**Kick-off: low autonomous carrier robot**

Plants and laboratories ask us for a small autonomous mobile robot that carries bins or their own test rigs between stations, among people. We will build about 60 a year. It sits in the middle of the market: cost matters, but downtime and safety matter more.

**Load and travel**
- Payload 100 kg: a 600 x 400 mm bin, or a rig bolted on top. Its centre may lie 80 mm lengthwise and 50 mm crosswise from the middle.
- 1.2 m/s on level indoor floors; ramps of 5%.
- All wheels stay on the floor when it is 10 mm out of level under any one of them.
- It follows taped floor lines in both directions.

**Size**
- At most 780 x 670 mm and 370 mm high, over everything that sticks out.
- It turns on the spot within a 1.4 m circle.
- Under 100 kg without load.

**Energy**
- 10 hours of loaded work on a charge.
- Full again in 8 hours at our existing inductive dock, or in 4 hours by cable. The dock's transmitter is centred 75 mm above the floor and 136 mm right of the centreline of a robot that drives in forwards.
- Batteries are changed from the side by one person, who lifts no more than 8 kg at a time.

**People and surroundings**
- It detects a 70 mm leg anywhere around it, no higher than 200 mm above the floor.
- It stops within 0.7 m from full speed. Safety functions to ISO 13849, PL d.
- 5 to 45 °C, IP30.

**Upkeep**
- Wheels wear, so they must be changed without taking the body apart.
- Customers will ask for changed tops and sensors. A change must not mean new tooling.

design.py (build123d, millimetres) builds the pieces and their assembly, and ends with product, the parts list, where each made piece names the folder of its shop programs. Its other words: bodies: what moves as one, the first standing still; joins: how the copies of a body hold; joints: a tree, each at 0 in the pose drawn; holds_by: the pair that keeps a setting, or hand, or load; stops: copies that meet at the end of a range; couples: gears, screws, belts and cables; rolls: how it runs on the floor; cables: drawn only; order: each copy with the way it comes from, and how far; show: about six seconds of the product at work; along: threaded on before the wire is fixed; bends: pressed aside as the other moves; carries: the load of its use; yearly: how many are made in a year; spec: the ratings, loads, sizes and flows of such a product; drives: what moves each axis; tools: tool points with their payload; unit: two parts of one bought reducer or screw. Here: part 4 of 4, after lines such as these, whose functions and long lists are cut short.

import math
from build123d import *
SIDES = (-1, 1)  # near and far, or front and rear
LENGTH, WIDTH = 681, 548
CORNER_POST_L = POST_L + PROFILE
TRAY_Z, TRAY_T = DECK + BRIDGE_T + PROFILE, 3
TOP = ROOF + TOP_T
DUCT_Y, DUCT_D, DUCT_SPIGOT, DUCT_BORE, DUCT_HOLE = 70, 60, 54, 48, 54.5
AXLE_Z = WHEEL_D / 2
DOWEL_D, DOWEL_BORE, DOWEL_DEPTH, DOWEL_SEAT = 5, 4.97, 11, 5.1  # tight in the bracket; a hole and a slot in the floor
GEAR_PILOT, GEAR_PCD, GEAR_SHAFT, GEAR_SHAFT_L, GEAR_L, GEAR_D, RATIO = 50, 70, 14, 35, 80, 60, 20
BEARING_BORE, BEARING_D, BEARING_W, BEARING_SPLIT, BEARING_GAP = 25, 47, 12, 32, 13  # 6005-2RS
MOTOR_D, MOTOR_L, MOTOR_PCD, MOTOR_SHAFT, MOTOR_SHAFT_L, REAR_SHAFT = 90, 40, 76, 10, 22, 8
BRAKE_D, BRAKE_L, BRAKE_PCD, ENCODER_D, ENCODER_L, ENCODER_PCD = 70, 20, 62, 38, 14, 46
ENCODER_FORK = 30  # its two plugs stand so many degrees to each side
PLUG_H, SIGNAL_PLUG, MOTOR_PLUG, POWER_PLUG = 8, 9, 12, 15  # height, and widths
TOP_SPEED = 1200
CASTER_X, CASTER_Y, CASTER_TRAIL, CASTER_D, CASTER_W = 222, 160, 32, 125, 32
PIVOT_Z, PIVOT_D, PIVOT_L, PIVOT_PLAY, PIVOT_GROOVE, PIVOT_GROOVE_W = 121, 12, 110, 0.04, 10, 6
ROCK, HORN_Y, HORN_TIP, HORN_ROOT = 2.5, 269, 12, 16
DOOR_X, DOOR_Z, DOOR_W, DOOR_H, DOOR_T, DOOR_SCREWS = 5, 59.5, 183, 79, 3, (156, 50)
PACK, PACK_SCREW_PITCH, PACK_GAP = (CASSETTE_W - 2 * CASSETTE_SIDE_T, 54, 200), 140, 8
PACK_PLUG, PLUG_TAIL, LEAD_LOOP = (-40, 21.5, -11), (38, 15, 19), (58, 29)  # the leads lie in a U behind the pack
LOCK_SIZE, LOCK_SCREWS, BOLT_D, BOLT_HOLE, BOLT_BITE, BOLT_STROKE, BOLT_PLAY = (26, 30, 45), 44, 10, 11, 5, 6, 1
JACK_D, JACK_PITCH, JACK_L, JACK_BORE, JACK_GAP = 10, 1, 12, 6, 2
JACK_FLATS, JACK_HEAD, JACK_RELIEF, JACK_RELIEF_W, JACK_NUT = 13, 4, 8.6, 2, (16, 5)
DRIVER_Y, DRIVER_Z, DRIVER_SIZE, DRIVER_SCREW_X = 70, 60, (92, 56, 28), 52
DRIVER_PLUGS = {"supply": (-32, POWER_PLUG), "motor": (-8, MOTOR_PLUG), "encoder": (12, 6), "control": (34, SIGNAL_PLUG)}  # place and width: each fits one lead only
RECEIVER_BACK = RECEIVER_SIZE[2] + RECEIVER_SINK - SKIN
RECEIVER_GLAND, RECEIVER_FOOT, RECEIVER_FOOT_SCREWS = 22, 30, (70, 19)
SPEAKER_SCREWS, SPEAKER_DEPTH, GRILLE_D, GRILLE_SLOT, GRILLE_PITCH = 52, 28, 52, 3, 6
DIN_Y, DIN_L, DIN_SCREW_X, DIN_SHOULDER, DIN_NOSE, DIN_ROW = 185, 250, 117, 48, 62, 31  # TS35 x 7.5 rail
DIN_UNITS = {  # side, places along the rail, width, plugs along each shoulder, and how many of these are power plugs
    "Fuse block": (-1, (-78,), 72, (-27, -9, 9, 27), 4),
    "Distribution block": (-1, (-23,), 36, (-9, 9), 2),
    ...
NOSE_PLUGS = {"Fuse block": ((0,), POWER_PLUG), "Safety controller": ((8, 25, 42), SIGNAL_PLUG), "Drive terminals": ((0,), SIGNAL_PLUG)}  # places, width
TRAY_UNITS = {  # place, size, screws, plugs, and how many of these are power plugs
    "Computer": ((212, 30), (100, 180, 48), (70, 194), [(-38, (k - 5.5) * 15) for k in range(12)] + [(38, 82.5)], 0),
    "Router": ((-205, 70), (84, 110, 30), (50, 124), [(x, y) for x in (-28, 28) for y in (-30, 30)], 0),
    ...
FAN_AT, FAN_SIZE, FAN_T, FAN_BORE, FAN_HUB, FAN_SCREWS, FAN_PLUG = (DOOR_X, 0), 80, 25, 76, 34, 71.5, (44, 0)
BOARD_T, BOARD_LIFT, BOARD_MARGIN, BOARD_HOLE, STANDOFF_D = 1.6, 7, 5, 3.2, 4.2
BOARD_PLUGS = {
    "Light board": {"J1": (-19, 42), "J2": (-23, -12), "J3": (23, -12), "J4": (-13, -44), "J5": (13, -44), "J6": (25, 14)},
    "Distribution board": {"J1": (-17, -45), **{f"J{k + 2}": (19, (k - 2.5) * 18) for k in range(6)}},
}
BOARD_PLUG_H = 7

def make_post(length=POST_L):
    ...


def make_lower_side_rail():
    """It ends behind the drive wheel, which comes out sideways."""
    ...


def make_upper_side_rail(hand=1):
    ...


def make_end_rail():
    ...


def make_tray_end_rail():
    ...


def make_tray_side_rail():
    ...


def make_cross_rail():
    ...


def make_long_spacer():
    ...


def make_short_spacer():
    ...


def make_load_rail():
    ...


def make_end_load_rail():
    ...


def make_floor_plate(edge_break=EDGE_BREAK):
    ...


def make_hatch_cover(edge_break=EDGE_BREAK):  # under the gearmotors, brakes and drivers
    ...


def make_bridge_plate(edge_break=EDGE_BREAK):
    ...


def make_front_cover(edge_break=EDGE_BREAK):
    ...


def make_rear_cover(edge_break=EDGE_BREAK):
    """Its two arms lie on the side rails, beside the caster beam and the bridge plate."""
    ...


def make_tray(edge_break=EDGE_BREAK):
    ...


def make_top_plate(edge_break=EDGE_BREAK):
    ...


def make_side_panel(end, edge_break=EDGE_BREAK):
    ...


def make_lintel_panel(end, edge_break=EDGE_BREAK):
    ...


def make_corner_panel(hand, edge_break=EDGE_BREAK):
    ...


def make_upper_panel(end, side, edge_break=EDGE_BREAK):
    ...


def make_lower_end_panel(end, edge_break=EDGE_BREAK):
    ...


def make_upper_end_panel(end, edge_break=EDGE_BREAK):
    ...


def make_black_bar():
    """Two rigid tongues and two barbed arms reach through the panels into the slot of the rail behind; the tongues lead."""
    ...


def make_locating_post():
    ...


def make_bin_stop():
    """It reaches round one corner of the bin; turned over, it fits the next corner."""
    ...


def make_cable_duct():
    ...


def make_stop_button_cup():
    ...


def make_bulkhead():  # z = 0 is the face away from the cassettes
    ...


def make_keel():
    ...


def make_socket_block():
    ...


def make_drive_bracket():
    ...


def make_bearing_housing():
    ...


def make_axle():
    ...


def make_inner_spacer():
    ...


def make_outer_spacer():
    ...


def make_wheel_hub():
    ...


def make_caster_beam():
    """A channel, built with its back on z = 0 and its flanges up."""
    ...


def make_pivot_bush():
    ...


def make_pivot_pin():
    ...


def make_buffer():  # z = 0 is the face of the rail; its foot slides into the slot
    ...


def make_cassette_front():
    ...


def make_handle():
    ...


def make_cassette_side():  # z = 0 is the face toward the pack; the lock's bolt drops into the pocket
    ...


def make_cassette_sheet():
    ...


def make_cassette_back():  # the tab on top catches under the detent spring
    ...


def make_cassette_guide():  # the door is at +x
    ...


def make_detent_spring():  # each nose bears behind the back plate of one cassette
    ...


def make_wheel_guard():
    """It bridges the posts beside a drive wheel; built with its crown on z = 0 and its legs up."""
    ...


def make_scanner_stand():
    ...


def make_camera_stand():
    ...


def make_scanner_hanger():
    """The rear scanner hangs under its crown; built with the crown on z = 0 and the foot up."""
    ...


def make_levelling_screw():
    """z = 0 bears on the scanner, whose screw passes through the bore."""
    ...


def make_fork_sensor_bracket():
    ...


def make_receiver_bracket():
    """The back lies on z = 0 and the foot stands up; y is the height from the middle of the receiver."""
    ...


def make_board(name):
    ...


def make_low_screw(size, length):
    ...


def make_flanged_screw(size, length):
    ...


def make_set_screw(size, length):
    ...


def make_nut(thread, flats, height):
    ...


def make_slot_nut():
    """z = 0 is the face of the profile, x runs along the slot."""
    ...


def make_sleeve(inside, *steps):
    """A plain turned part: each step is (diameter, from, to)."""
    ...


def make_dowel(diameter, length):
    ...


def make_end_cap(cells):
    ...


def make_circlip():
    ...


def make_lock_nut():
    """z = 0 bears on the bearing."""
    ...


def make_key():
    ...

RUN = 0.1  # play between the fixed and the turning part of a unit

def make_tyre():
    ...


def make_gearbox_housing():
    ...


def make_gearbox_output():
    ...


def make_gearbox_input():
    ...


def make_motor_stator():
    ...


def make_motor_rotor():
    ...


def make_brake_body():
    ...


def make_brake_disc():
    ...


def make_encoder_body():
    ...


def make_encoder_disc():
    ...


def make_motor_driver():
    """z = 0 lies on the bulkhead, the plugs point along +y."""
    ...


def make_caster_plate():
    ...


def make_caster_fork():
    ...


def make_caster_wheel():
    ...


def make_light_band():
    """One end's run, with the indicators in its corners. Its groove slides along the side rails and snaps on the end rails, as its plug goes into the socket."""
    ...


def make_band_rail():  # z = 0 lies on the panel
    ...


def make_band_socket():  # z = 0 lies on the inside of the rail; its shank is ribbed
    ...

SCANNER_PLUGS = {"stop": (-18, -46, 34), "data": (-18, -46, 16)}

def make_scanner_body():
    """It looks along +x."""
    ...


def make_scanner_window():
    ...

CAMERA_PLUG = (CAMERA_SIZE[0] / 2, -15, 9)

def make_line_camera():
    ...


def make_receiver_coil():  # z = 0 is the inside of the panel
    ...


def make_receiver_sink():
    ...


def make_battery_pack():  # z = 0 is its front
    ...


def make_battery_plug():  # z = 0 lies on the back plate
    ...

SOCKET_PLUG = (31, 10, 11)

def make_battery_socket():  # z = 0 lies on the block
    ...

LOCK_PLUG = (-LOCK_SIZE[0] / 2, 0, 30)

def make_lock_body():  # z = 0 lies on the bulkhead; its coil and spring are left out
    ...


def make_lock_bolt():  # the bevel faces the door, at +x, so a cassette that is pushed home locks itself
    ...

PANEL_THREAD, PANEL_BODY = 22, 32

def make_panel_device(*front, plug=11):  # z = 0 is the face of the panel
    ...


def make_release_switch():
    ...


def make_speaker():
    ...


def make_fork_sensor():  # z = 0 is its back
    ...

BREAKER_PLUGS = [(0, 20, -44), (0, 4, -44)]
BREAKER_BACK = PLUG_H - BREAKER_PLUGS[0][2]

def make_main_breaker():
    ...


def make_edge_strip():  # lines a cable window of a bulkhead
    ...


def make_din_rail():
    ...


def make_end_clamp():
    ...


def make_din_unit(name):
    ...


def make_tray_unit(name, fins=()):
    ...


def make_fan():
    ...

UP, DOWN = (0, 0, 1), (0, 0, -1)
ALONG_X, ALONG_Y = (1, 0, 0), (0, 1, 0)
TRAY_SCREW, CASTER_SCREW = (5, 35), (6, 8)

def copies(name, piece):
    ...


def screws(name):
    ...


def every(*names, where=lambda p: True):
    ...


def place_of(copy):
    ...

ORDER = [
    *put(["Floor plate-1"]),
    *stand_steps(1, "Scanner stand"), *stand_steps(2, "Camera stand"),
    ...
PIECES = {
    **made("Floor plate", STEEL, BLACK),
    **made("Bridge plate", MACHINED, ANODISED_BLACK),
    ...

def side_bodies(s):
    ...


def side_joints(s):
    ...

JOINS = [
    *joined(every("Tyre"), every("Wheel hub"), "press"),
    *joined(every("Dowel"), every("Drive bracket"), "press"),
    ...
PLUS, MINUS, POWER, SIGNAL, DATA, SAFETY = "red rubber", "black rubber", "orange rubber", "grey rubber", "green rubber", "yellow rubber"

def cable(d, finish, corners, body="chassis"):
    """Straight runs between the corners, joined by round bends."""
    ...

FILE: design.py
def point(copy, *local):
    return (place_of(copy) * Pos(*local)).position


def overhead(d, finish, start, end, height, x=None, y=None):
    """From one plug up to its height under the top frame, along a lane at x or at y (or round one corner at both), and down into the other."""
    a, b = Vector(start[-1]), Vector(end[-1])
    lane = [(p.X if x is None else x, p.Y if y is None else y) for p in (a, b)]
    return cable(d, finish, [*start, *[(*p, height) for p in [(a.X, a.Y), *lane, (b.X, b.Y)]], *end[::-1]])


def din(name, k, row, n=1):
    """Plug k on the shoulder toward the middle of the robot (row 1) or toward its side (row -1)."""
    side, _, _, xs, _ = DIN_UNITS[name]
    return [point(f"{name}-{n}", xs[k], -side * row * DIN_ROW, DIN_SHOULDER + PLUG_H)]


def nose(name, k=0):
    return [point(f"{name}-1", NOSE_PLUGS[name][0][k], 0, DIN_NOSE + PLUG_H)]


def unit(name, k):
    _, size, _, sockets, _ = TRAY_UNITS[name]
    return [point(f"{name}-1", *sockets[k], size[2] + PLUG_H)]


def header(name, reference):
    return [point(f"{name}-1", *BOARD_PLUGS[name][reference], BOARD_T + BOARD_PLUG_H)]


def leaving(copy, at, way, straight):
    """The end of the plug that stands at a point of a copy, and the first straight of its cable."""
    return [point(copy, *(Vector(at) + Vector(way) * (PLUG_H + out))) for out in (0, straight)]


def behind(copy, depth=PANEL_BODY, y=0, straight=22):
    return leaving(copy, (0, y, PLUG_H - depth), DOWN, straight)


def band_lead(n):
    return leaving(f"Band socket-{n}", (0, 0, 2 - PLUG_H), UP, 14)


def driver_lead(n, name, straight):
    return leaving(f"Motor driver-{n}", (DRIVER_PLUGS[name][0], DRIVER_SIZE[1] / 2, DRIVER_SIZE[2] / 2), ALONG_Y, straight)


def radial_lead(copy, diameter, length, straight, angle=0):
    way = Vector(ALONG_X).rotate(Axis.Z, angle)
    return leaving(copy, way * (diameter / 2 - 1) - Vector(0, 0, length / 2), way, straight)


def motor_lead(n, straight):
    return radial_lead(f"Motor stator-{n}", MOTOR_D, MOTOR_L, straight)


def brake_lead(n, straight):
    return radial_lead(f"Brake body-{n}", BRAKE_D, BRAKE_L, straight)


def encoder_lead(n, output, straight):
    """The upper plug has the monitor's output, the lower one the driver's."""
    return radial_lead(f"Encoder body-{n}", ENCODER_D, ENCODER_L, straight, ENCODER_FORK * SIDES[n - 1] * {"monitor": -1, "driver": 1}[output])


def scanner_lead(n, name, straight):
    return leaving(f"Safety scanner-{n}", SCANNER_PLUGS[name], (-1, 0, 0), straight)


def camera_lead(n, straight):
    return leaving(f"Line camera-{n}", CAMERA_PLUG, ALONG_X, straight)


def pack_lead(n, straight):
    return leaving(f"Battery socket-{n}", SOCKET_PLUG, ALONG_Y, straight)


def lock_lead(n, straight):
    return leaving(f"Cassette lock-{n}", LOCK_PLUG, (-1, 0, 0), straight)


def coil_lead(straight):
    return leaving("Receiver heat sink-1", (0, RECEIVER_GLAND, -RECEIVER_BACK), DOWN, straight)


def in_duct(side, x, y, z):
    """The corner under a duct at which a cable turns up into it."""
    return DOOR_X + x, side * DUCT_Y + y, z


def cassette_leads(s):
    """Plus, minus and the signal wires, each in a U that lets the drawer plug be drawn out."""
    x, y, z = PACK_PLUG
    turn, low, runs = LEAD_LOOP[0], y - LEAD_LOOP[1], []
    for d, finish, depth in ((4.5, PLUS, z + 6), (4.5, MINUS, z), (3, SIGNAL, z - 5.5)):
        corners = [point(f"Battery pack-{1 + (s > 0)}", u, v, depth - PACK[2]) for u, v in ((x, y), (turn, y), (turn, low), (PLUG_TAIL[0] / 2, low))]
        runs.append(cable(d, finish, corners, ("near", "far")[s > 0] + " cassette"))
    return runs


# Ways through the lower box, from each plug through the bulkhead windows to the foot of a duct: power in the near one, signals in the far one
NEAR_PACK = [*pack_lead(1, 22), in_duct(-1, 6, 7, 128)]
FAR_PACK = [*pack_lead(2, 35), in_duct(-1, 0, 17, 128)]
COIL = [*coil_lead(43), (-214, 132, 120), (-120, 117, 109), (-76, 87, 133), (-86, -41, 133), in_duct(-1, -10, -2, 116)]
NEAR_SUPPLY = [*driver_lead(1, "supply", 29), (-54, -65, 119), in_duct(-1, -6, -9, 111)]
FAR_SUPPLY = [*driver_lead(2, "supply", 38), (-81, 61, 117), (-70, 10, 121), in_duct(-1, -15, 8, 105)]
NEAR_BRAKE = [*brake_lead(1, 5), (-102, -64, 121), in_duct(-1, 0, -17, 134)]
FAR_BRAKE = [*brake_lead(2, 4), (-61, 53, 131), in_duct(-1, -3, 2, 134)]
NEAR_LOCK = [*lock_lead(1, 17), (129, -29, 106), (61, -56, 123), in_duct(-1, 15, -8, 134)]
FAR_LOCK = [*lock_lead(2, 16), (110, 34, 116), (75, 11, 123), in_duct(-1, 8, 17, 134)]
NEAR_CONTROL = [*driver_lead(1, "control", 14), (-101, -79, 116), (-59, 48, 105), in_duct(1, -5, 19, 130)]
FAR_CONTROL = [*driver_lead(2, "control", 25), (-74, 55, 104), in_duct(1, 6, 19, 121)]
NEAR_SPEED = [*encoder_lead(1, "monitor", 16), (-65, -21, 123), in_duct(1, -11, 5, 134)]
FAR_SPEED = [*encoder_lead(2, "monitor", 10), (-56, 52, 127), in_duct(1, -13, 14, 134)]
FRONT_STOP = [*scanner_lead(1, "stop", 44), (-161, 31, 127), (-49, 45, 126), in_duct(1, 2, 10, 129)]
FRONT_SCAN = [*scanner_lead(1, "data", 36), (-193, -9, 109), (-151, 25, 115), (-56, 40, 111), in_duct(1, 10, -10, 118)]
FRONT_VIEW = [*camera_lead(1, 14), (-167, -19, 87), (-141, 21, 114), (-45, 27, 112), in_duct(1, -1, -17, 133)]
REAR_VIEW = [*camera_lead(2, 110), (142, 30, 106), (106, 46, 118), in_duct(1, 19, -1, 134)]

# Battery rail, 25.2 V, 45 A peak, isolated from the frame. Each pack has its own 40 A fuse and is dead until its pilot contact closes; its socket's
#   cable (6 mm2) ends on the pack selector, which lets no current pass from pack to pack or back to an empty socket. From there 10 mm2 cores:
#   plus over the main breaker (40 A) to the distribution block, minus over the negative bar of the fuse block. On one pack the drivers are held to 15 A each.
# Charging, 29.4 V: charge socket (18 A, 25 A fuse, 4 mm2) and receiver (10 A, 15 A fuse, 2.5 mm2) meet on the fuse block and feed the selector's one-way input,
#   so the socket's contacts are dead. Its pilot contacts are in the stop circuit: with a plug in, the robot cannot drive.
# Drive rail, 25.2 V, 2 x 20 A peak: distribution block, two contactors in series, a 20 A fuse for each motor driver (4 mm2).
#   Each driver feeds its motor (phases and Hall sensors) and reads its encoder. Its control cable ends on the drive terminals,
#   which have logic supply, stop request (SS1) and safe torque off from the safety controller, and CAN from the computer.
#   Braking energy (133 J laden, 290 W at first) cannot pass the selector's diodes. The shunt regulator takes it, on a 25 A way (4 mm2) on the drivers' side
#   of the contactors: it holds the rail at 31 V, over a full pack's 29.4 V and under the 33 V of selector and converter, with up to 21 A or 640 W.
# Logic rail, 24 V, 5 A: converter (on the 10 A way), release unit, distribution board, and a fused outlet each for light board, computer, router,
#   safety controller, amplifier and fan.
# Stop circuit, two channels: stop buttons, reset buttons, charge pilot, lock switches, the shunt regulator's ready contact and scanners (fed through the
#   same cables) on the safety controller, whose outputs hold the contactor coils. Each safety encoder has a cable of its own to the speed monitor, which
#   the controller feeds and reads: 1.2 m/s forward, 0.6 m/s in reverse and 75 degrees a second at most.
#   A stop is of category 1. The controller drops both channels of the stop request at once, over a cable of their own, and each driver then ramps down by
#   itself in 0.8 s, whatever CAN asks: 1.5 m/s2 and 0.48 m from full speed. A status cable tells the computer. After 0.9 s, or as soon as the speed
#   monitor sees a wheel leave the ramp, the controller takes the torque off and drops the contactors, and the brakes close.
#   Without power the brakes alone give 375 N, or 2.1 m/s2 laden; whether the tyres pass that on without skidding is to be tested.
# Release unit, 24 V 2 A, from its own buffer when the robot is off or flat: both brakes (0.38 A each) and both cassette locks (0.2 A each).
#   In the middle position of the release switch the safety controller works the brakes; to the left they open, so that the robot can be pushed;
#   to the right the locks open. Either position opens the stop circuit.
# Computer: range data of both scanners and router with both antennas (Ethernet), line cameras (PoE), fork sensors (USB), pack data and drivers (CAN),
#   light board (RS-485), amplifier. Light board: both bands (24 V, 0.35 A each) and both signal units. Amplifier: both speakers.
#   On the light board each kind of lead has a plug of its own: supply 2 pins, bands 3, signal units 4, RS-485 5.
# Every cable that passes a duct unplugs in the upper box. The cables are laced into looms and tied to the rails; the ties are left out
CABLES = [
    *cassette_leads(-1), *cassette_leads(1),
    # motors and encoders to their drivers
    cable(6, POWER, motor_lead(1, 14) + driver_lead(1, "motor", 16)[::-1]),
    cable(4, DATA, [*encoder_lead(1, "driver", 10), (-123, -66, 109), *driver_lead(1, "encoder", 14)[::-1]]),
    cable(6, POWER, motor_lead(2, 16) + driver_lead(2, "motor", 11)[::-1]),
    cable(4, DATA, [*encoder_lead(2, "driver", 14), (-140, 44, 110), *driver_lead(2, "encoder", 15)[::-1]]),
    # battery rail and charging
    overhead(9, POWER, NEAR_PACK, unit("Pack selector", 1), 280),
    overhead(9, POWER, FAR_PACK, unit("Pack selector", 0), 253),
    overhead(6, PLUS, behind("Main breaker-1", BREAKER_BACK, BREAKER_PLUGS[0][1], straight=12), unit("Pack selector", 4), 276),
    overhead(6, PLUS, behind("Main breaker-1", BREAKER_BACK, BREAKER_PLUGS[1][1], straight=15), din("Distribution block", 1, -1), 260, x=231, y=-181),
    overhead(6, MINUS, unit("Pack selector", 2), din("Fuse block", 0, -1), 249),
    overhead(6, MINUS, din("Fuse block", 2, -1), din("Distribution block", 0, 1), 249),
    overhead(7, POWER, behind("Charge socket-1", PANEL_BODY, 3.5, straight=44), din("Fuse block", 1, -1), 260, x=32, y=-230),
    overhead(6, POWER, COIL, din("Fuse block", 1, 1), 264),
    overhead(7, POWER, din("Fuse block", 0, 1), unit("Pack selector", 3), 253, x=-162, y=-105),
    # drive rail
    overhead(6, PLUS, din("Distribution block", 1, 1), din("Contactor", 0, -1), 249),
    overhead(6, PLUS, din("Contactor", 0, 1), din("Contactor", 0, -1, 2), 249),
    overhead(6, PLUS, din("Contactor", 0, 1, 2), din("Fuse block", 3, -1), 256),
    overhead(8, POWER, NEAR_SUPPLY, din("Fuse block", 3, 1), 256),
    overhead(8, POWER, FAR_SUPPLY, din("Fuse block", 2, 1), 256),
    overhead(7, POWER, nose("Fuse block"), unit("Shunt regulator", 0), 269),
    # logic rail
    overhead(5, PLUS, din("Distribution block", 0, -1), din("Converter", 0, -1), 266),
    overhead(5, PLUS, din("Converter", 0, 1), header("Distribution board", "J1"), 246),
    overhead(4, PLUS, din("Converter", 1, 1), unit("Release unit", 3), 243),
    overhead(4, PLUS, header("Distribution board", "J2"), header("Light board", "J1"), 240),
    overhead(4, PLUS, header("Distribution board", "J3"), unit("Computer", 0), 243),
    overhead(4, PLUS, header("Distribution board", "J4"), unit("Router", 2), 253),
    overhead(4, PLUS, header("Distribution board", "J5"), din("Safety controller", 5, 1), 258),
    overhead(4, PLUS, header("Distribution board", "J6"), din("Audio amplifier", 1, 1), 255),
    overhead(3, PLUS, header("Distribution board", "J7"), [point("Fan-1", *FAN_PLUG, FAN_T + PLUG_H)], 222),
    # stop circuit
    overhead(5, SAFETY, behind("Emergency stop button-1", straight=18), din("Safety controller", 0, 1), 273),
    overhead(5, SAFETY, behind("Emergency stop button-2", straight=32), din("Safety controller", 3, -1), 273),
    overhead(4, SIGNAL, behind("Reset button-1", straight=16), din("Safety controller", 0, -1), 243),
    overhead(4, SIGNAL, behind("Reset button-2", straight=15), din("Safety controller", 2, -1), 263),
    overhead(3.5, SIGNAL, behind("Charge socket-1", PANEL_BODY, -5, straight=51), din("Safety controller", 1, -1), 248, x=-78, y=83),
    overhead(6, SAFETY, FRONT_STOP, din("Safety controller", 3, 1), 260),
    overhead(6, SAFETY, scanner_lead(2, "stop", 29), din("Safety controller", 4, -1), 273),
    overhead(4, SAFETY, din("Contactor", 1, 1), din("Safety controller", 1, 1), 245, x=-97, y=73),
    overhead(4, SAFETY, din("Contactor", 1, 1, 2), din("Safety controller", 2, 1), 271),
    overhead(4, SAFETY, NEAR_SPEED, din("Speed monitor", 0, 1), 245),
    overhead(4, SAFETY, FAR_SPEED, din("Speed monitor", 0, -1), 243),
    overhead(5, SAFETY, NEAR_CONTROL, din("Drive terminals", 0, 1), 246),
    overhead(5, SAFETY, FAR_CONTROL, din("Drive terminals", 1, 1), 247),
    overhead(4, SAFETY, din("Speed monitor", 1, -1), din("Safety controller", 6, 1), 248),
    overhead(5, SAFETY, din("Drive terminals", 0, -1), din("Safety controller", 5, -1), 256, x=4),
    overhead(5, SAFETY, nose("Drive terminals"), nose("Safety controller", 2), 269),  # stop request
    overhead(4, SIGNAL, unit("Computer", 12), nose("Safety controller", 1), 278),  # stop status
    overhead(4, SIGNAL, unit("Shunt regulator", 1), nose("Safety controller", 0), 265),
    # brakes and cassette locks
    overhead(5, SAFETY, unit("Release unit", 4), din("Safety controller", 4, 1), 248, x=-20, y=55),
    overhead(4, SIGNAL, behind("Release switch-1", straight=14), unit("Release unit", 5), 250),
    overhead(3.5, MINUS, NEAR_BRAKE, unit("Release unit", 1), 238),
    overhead(3.5, MINUS, FAR_BRAKE, unit("Release unit", 0), 255, x=105, y=-105),
    overhead(4, SIGNAL, NEAR_LOCK, unit("Release unit", 2), 251),
    overhead(4, SIGNAL, FAR_LOCK, unit("Release unit", 6), 240),
    # data
    overhead(4, DATA, unit("Pack selector", 5), unit("Computer", 1), 282),
    overhead(4, DATA, header("Light board", "J6"), unit("Computer", 2), 266),
    overhead(5, DATA, behind("Fork sensor-1", PLUG_H, straight=15), unit("Computer", 3), 256),
    overhead(5, DATA, behind("Fork sensor-2", PLUG_H, straight=92), unit("Computer", 4), 289),
    overhead(5, DATA, FRONT_VIEW, unit("Computer", 5), 253),
    overhead(5, DATA, FRONT_SCAN, unit("Computer", 6), 279),
    overhead(5, DATA, REAR_VIEW, unit("Computer", 7), 250),
    overhead(5, DATA, unit("Router", 3), unit("Computer", 8), 279),
    overhead(5, DATA, din("Drive terminals", 1, -1), unit("Computer", 9), 246),
    overhead(3, SIGNAL, din("Audio amplifier", 1, -1), unit("Computer", 10), 239),
    overhead(5, DATA, scanner_lead(2, "data", 20), unit("Computer", 11), 254),
    overhead(3, MINUS, behind("Antenna-1", straight=18), unit("Router", 1), 236),
    overhead(3, MINUS, behind("Antenna-2", straight=13), unit("Router", 0), 236, x=171, y=3),
    # lights and sound
    overhead(3.5, SIGNAL, band_lead(1), header("Light board", "J2"), 236),
    overhead(3.5, SIGNAL, band_lead(2), header("Light board", "J3"), 261),
    overhead(4, SIGNAL, behind("Signal unit-1", straight=16), header("Light board", "J4"), 248),
    overhead(4, SIGNAL, behind("Signal unit-2", straight=16), header("Light board", "J5"), 255),
    overhead(3.5, SIGNAL, behind("Speaker-1", SPEAKER_DEPTH + PLUG_H), din("Audio amplifier", 0, -1), 268),
    overhead(3.5, SIGNAL, behind("Speaker-2", SPEAKER_DEPTH + PLUG_H, straight=12), din("Audio amplifier", 0, 1), 245),
]

if __name__ == "__main__":
    assembly = Compound(children=[
        *copies("Floor plate", make_floor_plate()),  # Floor plate
        *copies("Hatch cover", make_hatch_cover()),  # Hatch cover
        *copies("Bridge plate", make_bridge_plate()),  # Bridge plate
        *copies("Front cover", make_front_cover()),  # Front cover
        *copies("Rear cover", make_rear_cover()),  # Rear cover
        *copies("Tray", make_tray()),  # Tray
        *copies("Top plate", make_top_plate()),  # Top plate
        *copies("Bulkhead", make_bulkhead()),  # Bulkhead
        *copies("Keel", make_keel()),  # Keel
        *copies("Socket block", make_socket_block()),  # Socket block
        *copies("Post", make_post()),  # Post
        *copies("Corner post", make_post(CORNER_POST_L)),  # Corner post
        *copies("Wheel guard", make_wheel_guard()),  # Wheel guard
        *copies("Lower side rail", make_lower_side_rail()),  # Lower side rail
        *copies("Tray side rail", make_tray_side_rail()),  # Tray side rail
        *copies("Near top rail", make_upper_side_rail(-1)),  # Near top rail
        *copies("Far top rail", make_upper_side_rail(1)),  # Far top rail
        *copies("End rail", make_end_rail()),  # End rail
        *copies("Tray end rail", make_tray_end_rail()),  # Tray end rail
        *copies("Cross rail", make_cross_rail()),  # Cross rail
        *copies("Long spacer", make_long_spacer()),  # Long spacer
        *copies("Short spacer", make_short_spacer()),  # Short spacer
        *copies("Cable duct", make_cable_duct()),  # Cable duct
        *copies("Load rail", make_load_rail()),  # Load rail
        *copies("End load rail", make_end_load_rail()),  # End load rail
        *copies("Rail cap", make_end_cap(1)),  # Rail cap
        *copies("Wide rail cap", make_end_cap(2)),  # Wide rail cap
        *copies("Locating post", make_locating_post()),  # Locating post
        *copies("Bin stop", make_bin_stop()),  # Bin stop
        *copies("Front side panel", make_side_panel(-1)),  # Front side panel
        *copies("Rear side panel", make_side_panel(1)),  # Rear side panel
        *copies("Front lintel panel", make_lintel_panel(-1)),  # Front lintel panel
        *copies("Rear lintel panel", make_lintel_panel(1)),  # Rear lintel panel
        *copies("Corner panel A", make_corner_panel(1)),  # Corner panel A
        *copies("Corner panel B", make_corner_panel(-1)),  # Corner panel B
        *copies("Front near upper panel", make_upper_panel(-1, -1)),  # Front near upper panel
        *copies("Front far upper panel", make_upper_panel(-1, 1)),  # Front far upper panel
        *copies("Rear near upper panel", make_upper_panel(1, -1)),  # Rear near upper panel
        *copies("Rear far upper panel", make_upper_panel(1, 1)),  # Rear far upper panel
        *copies("Front lower end panel", make_lower_end_panel(-1)),  # Front lower end panel
        *copies("Rear lower end panel", make_lower_end_panel(1)),  # Rear lower end panel

        *copies("Front upper end panel", make_upper_end_panel(-1)),  # Front upper end panel
        *copies("Rear upper end panel", make_upper_end_panel(1)),  # Rear upper end panel
        *copies("Light band", make_light_band()),  # Light band
        *copies("Band rail", make_band_rail()),  # Band rail
        *copies("Band socket", make_band_socket()),  # Band socket
        *copies("Black bar", make_black_bar()),  # Black bar
        *copies("Drive bracket", make_drive_bracket()),  # Drive bracket
        *copies("Dowel", make_dowel(DOWEL_D, 12)),  # Dowel
        *copies("Bearing housing", make_bearing_housing()),  # Bearing housing
        *copies("Bearing outer ring", make_sleeve(BEARING_SPLIT + RUN, (BEARING_D, 0, BEARING_W))),  # Bearing outer ring
        *copies("Bearing inner ring", make_sleeve(BEARING_BORE, (BEARING_SPLIT, 0, BEARING_W))),  # Bearing inner ring
        *copies("Inner spacer", make_inner_spacer()),  # Inner spacer
        *copies("Outer spacer", make_outer_spacer()),  # Outer spacer
        *copies("Circlip", make_circlip()),  # Circlip
        *copies("Axle", make_axle()),  # Axle
        *copies("Lock nut", make_lock_nut()),  # Lock nut
        *copies("Wheel hub", make_wheel_hub()),  # Wheel hub
        *copies("Tyre", make_tyre()),  # Tyre
        *copies("Gearbox housing", make_gearbox_housing()),  # Gearbox housing
        *copies("Gearbox output", make_gearbox_output()),  # Gearbox output
        *copies("Gearbox input", make_gearbox_input()),  # Gearbox input
        *copies("Key", make_key()),  # Key
        *copies("Motor stator", make_motor_stator()),  # Motor stator
        *copies("Motor rotor", make_motor_rotor()),  # Motor rotor
        *copies("Brake body", make_brake_body()),  # Brake body
        *copies("Brake disc", make_brake_disc()),  # Brake disc
        *copies("Encoder body", make_encoder_body()),  # Encoder body
        *copies("Encoder disc", make_encoder_disc()),  # Encoder disc
        *copies("Motor driver", make_motor_driver()),  # Motor driver
        *copies("Caster beam", make_caster_beam()),  # Caster beam
        *copies("Pivot bush", make_pivot_bush()),  # Pivot bush
        *copies("Pivot pin", make_pivot_pin()),  # Pivot pin
        *copies("Pivot set screw", make_set_screw(5, 10)),  # Pivot set screw
        *copies("Caster plate", make_caster_plate()),  # Caster plate
        *copies("Caster fork", make_caster_fork()),  # Caster fork
        *copies("Caster wheel", make_caster_wheel()),  # Caster wheel
        *copies("Buffer", make_buffer()),  # Buffer
        *copies("Cassette front", make_cassette_front()),  # Cassette front
        *copies("Handle", make_handle()),  # Handle
        *copies("Cassette side", make_cassette_side()),  # Cassette side
        *copies("Cassette sheet", make_cassette_sheet()),  # Cassette sheet
        *copies("Cassette back", make_cassette_back()),  # Cassette back
        *copies("Battery pack", make_battery_pack()),  # Battery pack
        *copies("Battery plug", make_battery_plug()),  # Battery plug
        *copies("Battery socket", make_battery_socket()),  # Battery socket
        *copies("Cassette guide", make_cassette_guide()),  # Cassette guide
        *copies("Detent spring", make_detent_spring()),  # Detent spring
        *copies("Cassette lock", make_lock_body()),  # Cassette lock
        *copies("Lock bolt", make_lock_bolt()),  # Lock bolt
        *copies("Safety scanner", make_scanner_body()),  # Safety scanner
        *copies("Scanner window", make_scanner_window()),  # Scanner window
        *copies("Scanner stand", make_scanner_stand()),  # Scanner stand
        *copies("Scanner hanger", make_scanner_hanger()),  # Scanner hanger
        *copies("Levelling screw", make_levelling_screw()),  # Levelling screw
        *copies("Levelling nut", make_nut(JACK_D, *JACK_NUT)),  # Levelling nut
        *copies("Camera stand", make_camera_stand()),  # Camera stand
        *copies("Line camera", make_line_camera()),  # Line camera
        *copies("Charging receiver", make_receiver_coil()),  # Charging receiver
        *copies("Receiver heat sink", make_receiver_sink()),  # Receiver heat sink
        *copies("Receiver bracket", make_receiver_bracket()),  # Receiver bracket
        *copies("Stop button cup", make_stop_button_cup()),  # Stop button cup
        *copies("Cup insert", make_sleeve(4, (5, -6, 0))),  # Cup insert
        *copies("Emergency stop button", make_panel_device((29, 0, 10), (22, 10, 18), (40, 18, 26), (34, 26, 28))),  # Emergency stop button
        *copies("Reset button", make_panel_device((26, 0, 2), (17, 2, 3))),  # Reset button
        *copies("Signal unit", make_panel_device((30, 0, 3), (24, 3, 7))),  # Signal unit
        *copies("Antenna", make_panel_device((36, 0, 5), (30, 5, 8))),  # Antenna
        *copies("Charge socket", make_panel_device((28, 0, 2), (23, 2, 4), plug=17)),  # Charge socket
        *copies("Release switch", make_release_switch()),  # Release switch
        *copies("Panel nut", make_nut(PANEL_THREAD, 26, 4)),  # Panel nut
        *copies("Speaker", make_speaker()),  # Speaker
        *copies("Fork sensor", make_fork_sensor()),  # Fork sensor
        *copies("Fork sensor bracket", make_fork_sensor_bracket()),  # Fork sensor bracket
        *copies("Clinch nut", make_sleeve(4, (5.4, -0.9, 0), (7.9, 0, 2))),  # Clinch nut
        *copies("Main breaker", make_main_breaker()),  # Main breaker
        *copies("DIN rail", make_din_rail()),  # DIN rail
        *copies("End clamp", make_end_clamp()),  # End clamp
        *copies("Edge strip", make_edge_strip()),  # Edge strip
        *copies("Fuse block", make_din_unit("Fuse block")),  # Fuse block
        *copies("Distribution block", make_din_unit("Distribution block")),  # Distribution block
        *copies("Contactor", make_din_unit("Contactor")),  # Contactor
        *copies("Converter", make_din_unit("Converter")),  # Converter
        *copies("Safety controller", make_din_unit("Safety controller")),  # Safety controller
        *copies("Speed monitor", make_din_unit("Speed monitor")),  # Speed monitor
        *copies("Drive terminals", make_din_unit("Drive terminals")),  # Drive terminals
        *copies("Audio amplifier", make_din_unit("Audio amplifier")),  # Audio amplifier
        *copies("Computer", make_tray_unit("Computer", fins=range(-21, 22, 7))),  # Computer
        *copies("Router", make_tray_unit("Router")),  # Router
        *copies("Pack selector", make_tray_unit("Pack selector")),  # Pack selector
        *copies("Release unit", make_tray_unit("Release unit")),  # Release unit
        *copies("Shunt regulator", make_tray_unit("Shunt regulator", fins=range(-7, 29, 7))),  # Shunt regulator
        *copies("Fan", make_fan()),  # Fan
        *copies("Light board", make_board("Light board")),  # Light board
        *copies("Distribution board", make_board("Distribution board")),  # Distribution board
        *copies("Standoff", make_sleeve(3, (STANDOFF_D, 0, TRAY_T + BOARD_LIFT))),  # Standoff
        *copies("Slot nut", make_slot_nut()),  # Slot nut
        *screws("Panel screw"),  # Panel screw
        *screws("End panel screw"),  # End panel screw
        *screws("Cover screw"),  # Cover screw
        *screws("Top plate screw"),  # Top plate screw
        *screws("Load rail screw"),  # Load rail screw
        *screws("Fan screw"),  # Fan screw
        *screws("Driver screw"),  # Driver screw
        *screws("Handle screw"),  # Handle screw
        *screws("Cassette screw"),  # Cassette screw
        *screws("Pack screw"),  # Pack screw
        *screws("Plug screw"),  # Plug screw
        *screws("Socket screw"),  # Socket screw
        *screws("Spring screw"),  # Spring screw
        *screws("Camera screw"),  # Camera screw
        *screws("Receiver screw"),  # Receiver screw
        *screws("Fork sensor screw"),  # Fork sensor screw
        *screws("Device screw"),  # Device screw
        *screws("DIN rail screw"),  # DIN rail screw
        *screws("Unit screw"),  # Unit screw
        *screws("Board screw"),  # Board screw
        *screws("Scanner screw"),  # Scanner screw
        *screws("Foot screw"),  # Foot screw
        *screws("Hanger screw"),  # Hanger screw
        *screws("Lock screw"),  # Lock screw
        *copies("Tray screw", make_low_screw(*TRAY_SCREW)),  # Tray screw
        *copies("Caster screw", make_flanged_screw(*CASTER_SCREW)),  # Caster screw
        *screws("Guard screw"),  # Guard screw
        *screws("Hatch screw"),  # Hatch screw
        *screws("Corner post screw"),  # Corner post screw
        *screws("Locating post screw"),  # Locating post screw
        *screws("Bin stop screw"),  # Bin stop screw
        *screws("Rail screw"),  # Rail screw
        *screws("Spacer screw"),  # Spacer screw
        *screws("Long support bolt"),  # Long support bolt
        *screws("Short support bolt"),  # Short support bolt
        *screws("Gearbox screw"),  # Gearbox screw
        *screws("Hub screw"),  # Hub screw
        *screws("Motor screw"),  # Motor screw
        *screws("Brake screw"),  # Brake screw
        *screws("Encoder screw"),  # Encoder screw
        *screws("Floor screw"),  # Floor screw
        *screws("Bridge screw"),  # Bridge screw
        *screws("Bulkhead screw"),  # Bulkhead screw
        *screws("Guide screw"),  # Guide screw
    ])

product = {
    "name": "Low-profile autonomous mobile robot",
    "yearly": 60,
    "pieces": PIECES,
    "bodies": {
        "chassis": ["Floor plate-1"],
        "beam": every("Caster beam", "Pivot bush", "Caster plate", "Caster screw"),
        **side_bodies(-1),
        **side_bodies(1),
    },
    "joins": JOINS,
    "joints": [
        # The floor sets the beam: both casters always stand on it
        {"name": "beam", "type": "hinge", "on": "chassis", "moves": "beam", "at": [CASTER_X, 0, PIVOT_Z], "axis": [1, 0, 0], "range": [-ROCK, ROCK], "holds_by": "load"},
        *side_joints(-1),
        *side_joints(1),
    ],
    "stops": [{"joint": "beam", "at": s * ROCK, "between": ["Caster beam-1", buffer]} for s, buffer in zip(SIDES, every("Buffer"))],
    "couples": [
        {"follows": f"{side} rotor", "drive": f"{side} wheel", "ratio": RATIO, "between": [f"Gearbox input-{n}", f"Gearbox output-{n}"], "unit": True}
        for n, side in ((1, "near"), (2, "far"))
    ],
    "drives": [
        {"joint": f"{side} wheel", "by": [f"Motor stator-{n}", f"Motor rotor-{n}"], "rated": 12, "peak": 24, "speed": round(math.degrees(TOP_SPEED / AXLE_Z)), "brake": True}
        for n, side in ((1, "near"), (2, "far"))
    ] + [{"joint": f"{side} bolt", "by": [f"Cassette lock-{n}", f"Lock bolt-{n}"], "rated": 4, "peak": 8, "speed": 60} for n, side in ((1, "near"), (2, "far"))],
    "bends": [["Detent spring-1", back] for back in every("Cassette back")],
    "rolls": {"along": [1, 0, 0], "wheels": [["near wheel", "Tyre-1"], ["far wheel", "Tyre-2"], ["near caster wheel", "Caster wheel-1"], ["far caster wheel", "Caster wheel-2"]]},
    "tools": [{"on": "Top plate-1", "at": [0, 0, TOP], "payload_kg": 100}],
    "carries": [{"on": every("Load rail", "End load rail"), "newtons": 981}],
    "cables": CABLES,
    "order": ORDER,
    "show": [
        {"light": True, "seconds": 0.5},
        {"move": {"roll": 500}, "seconds": 1.8},
        {"move": {"near caster swivel": 180, "far caster swivel": -180}, "seconds": 0.7},
        {"move": {"roll": 0}, "seconds": 1.8},
        {"move": {"near bolt": BOLT_STROKE}, "seconds": 0.2},
        {"move": {"near cassette": 160}, "seconds": 0.8},
        {"move": {"near cassette": 0}, "seconds": 0.8},
        {"move": {"near bolt": 0}, "seconds": 0.2},
    ],
    "spec": {"size": [LENGTH, WIDTH, 348], "grams": 80000, "volts": 25.2, "watts": 100, "run_hours": 10, "ip": 30, "celsius": [5, 45]},
}
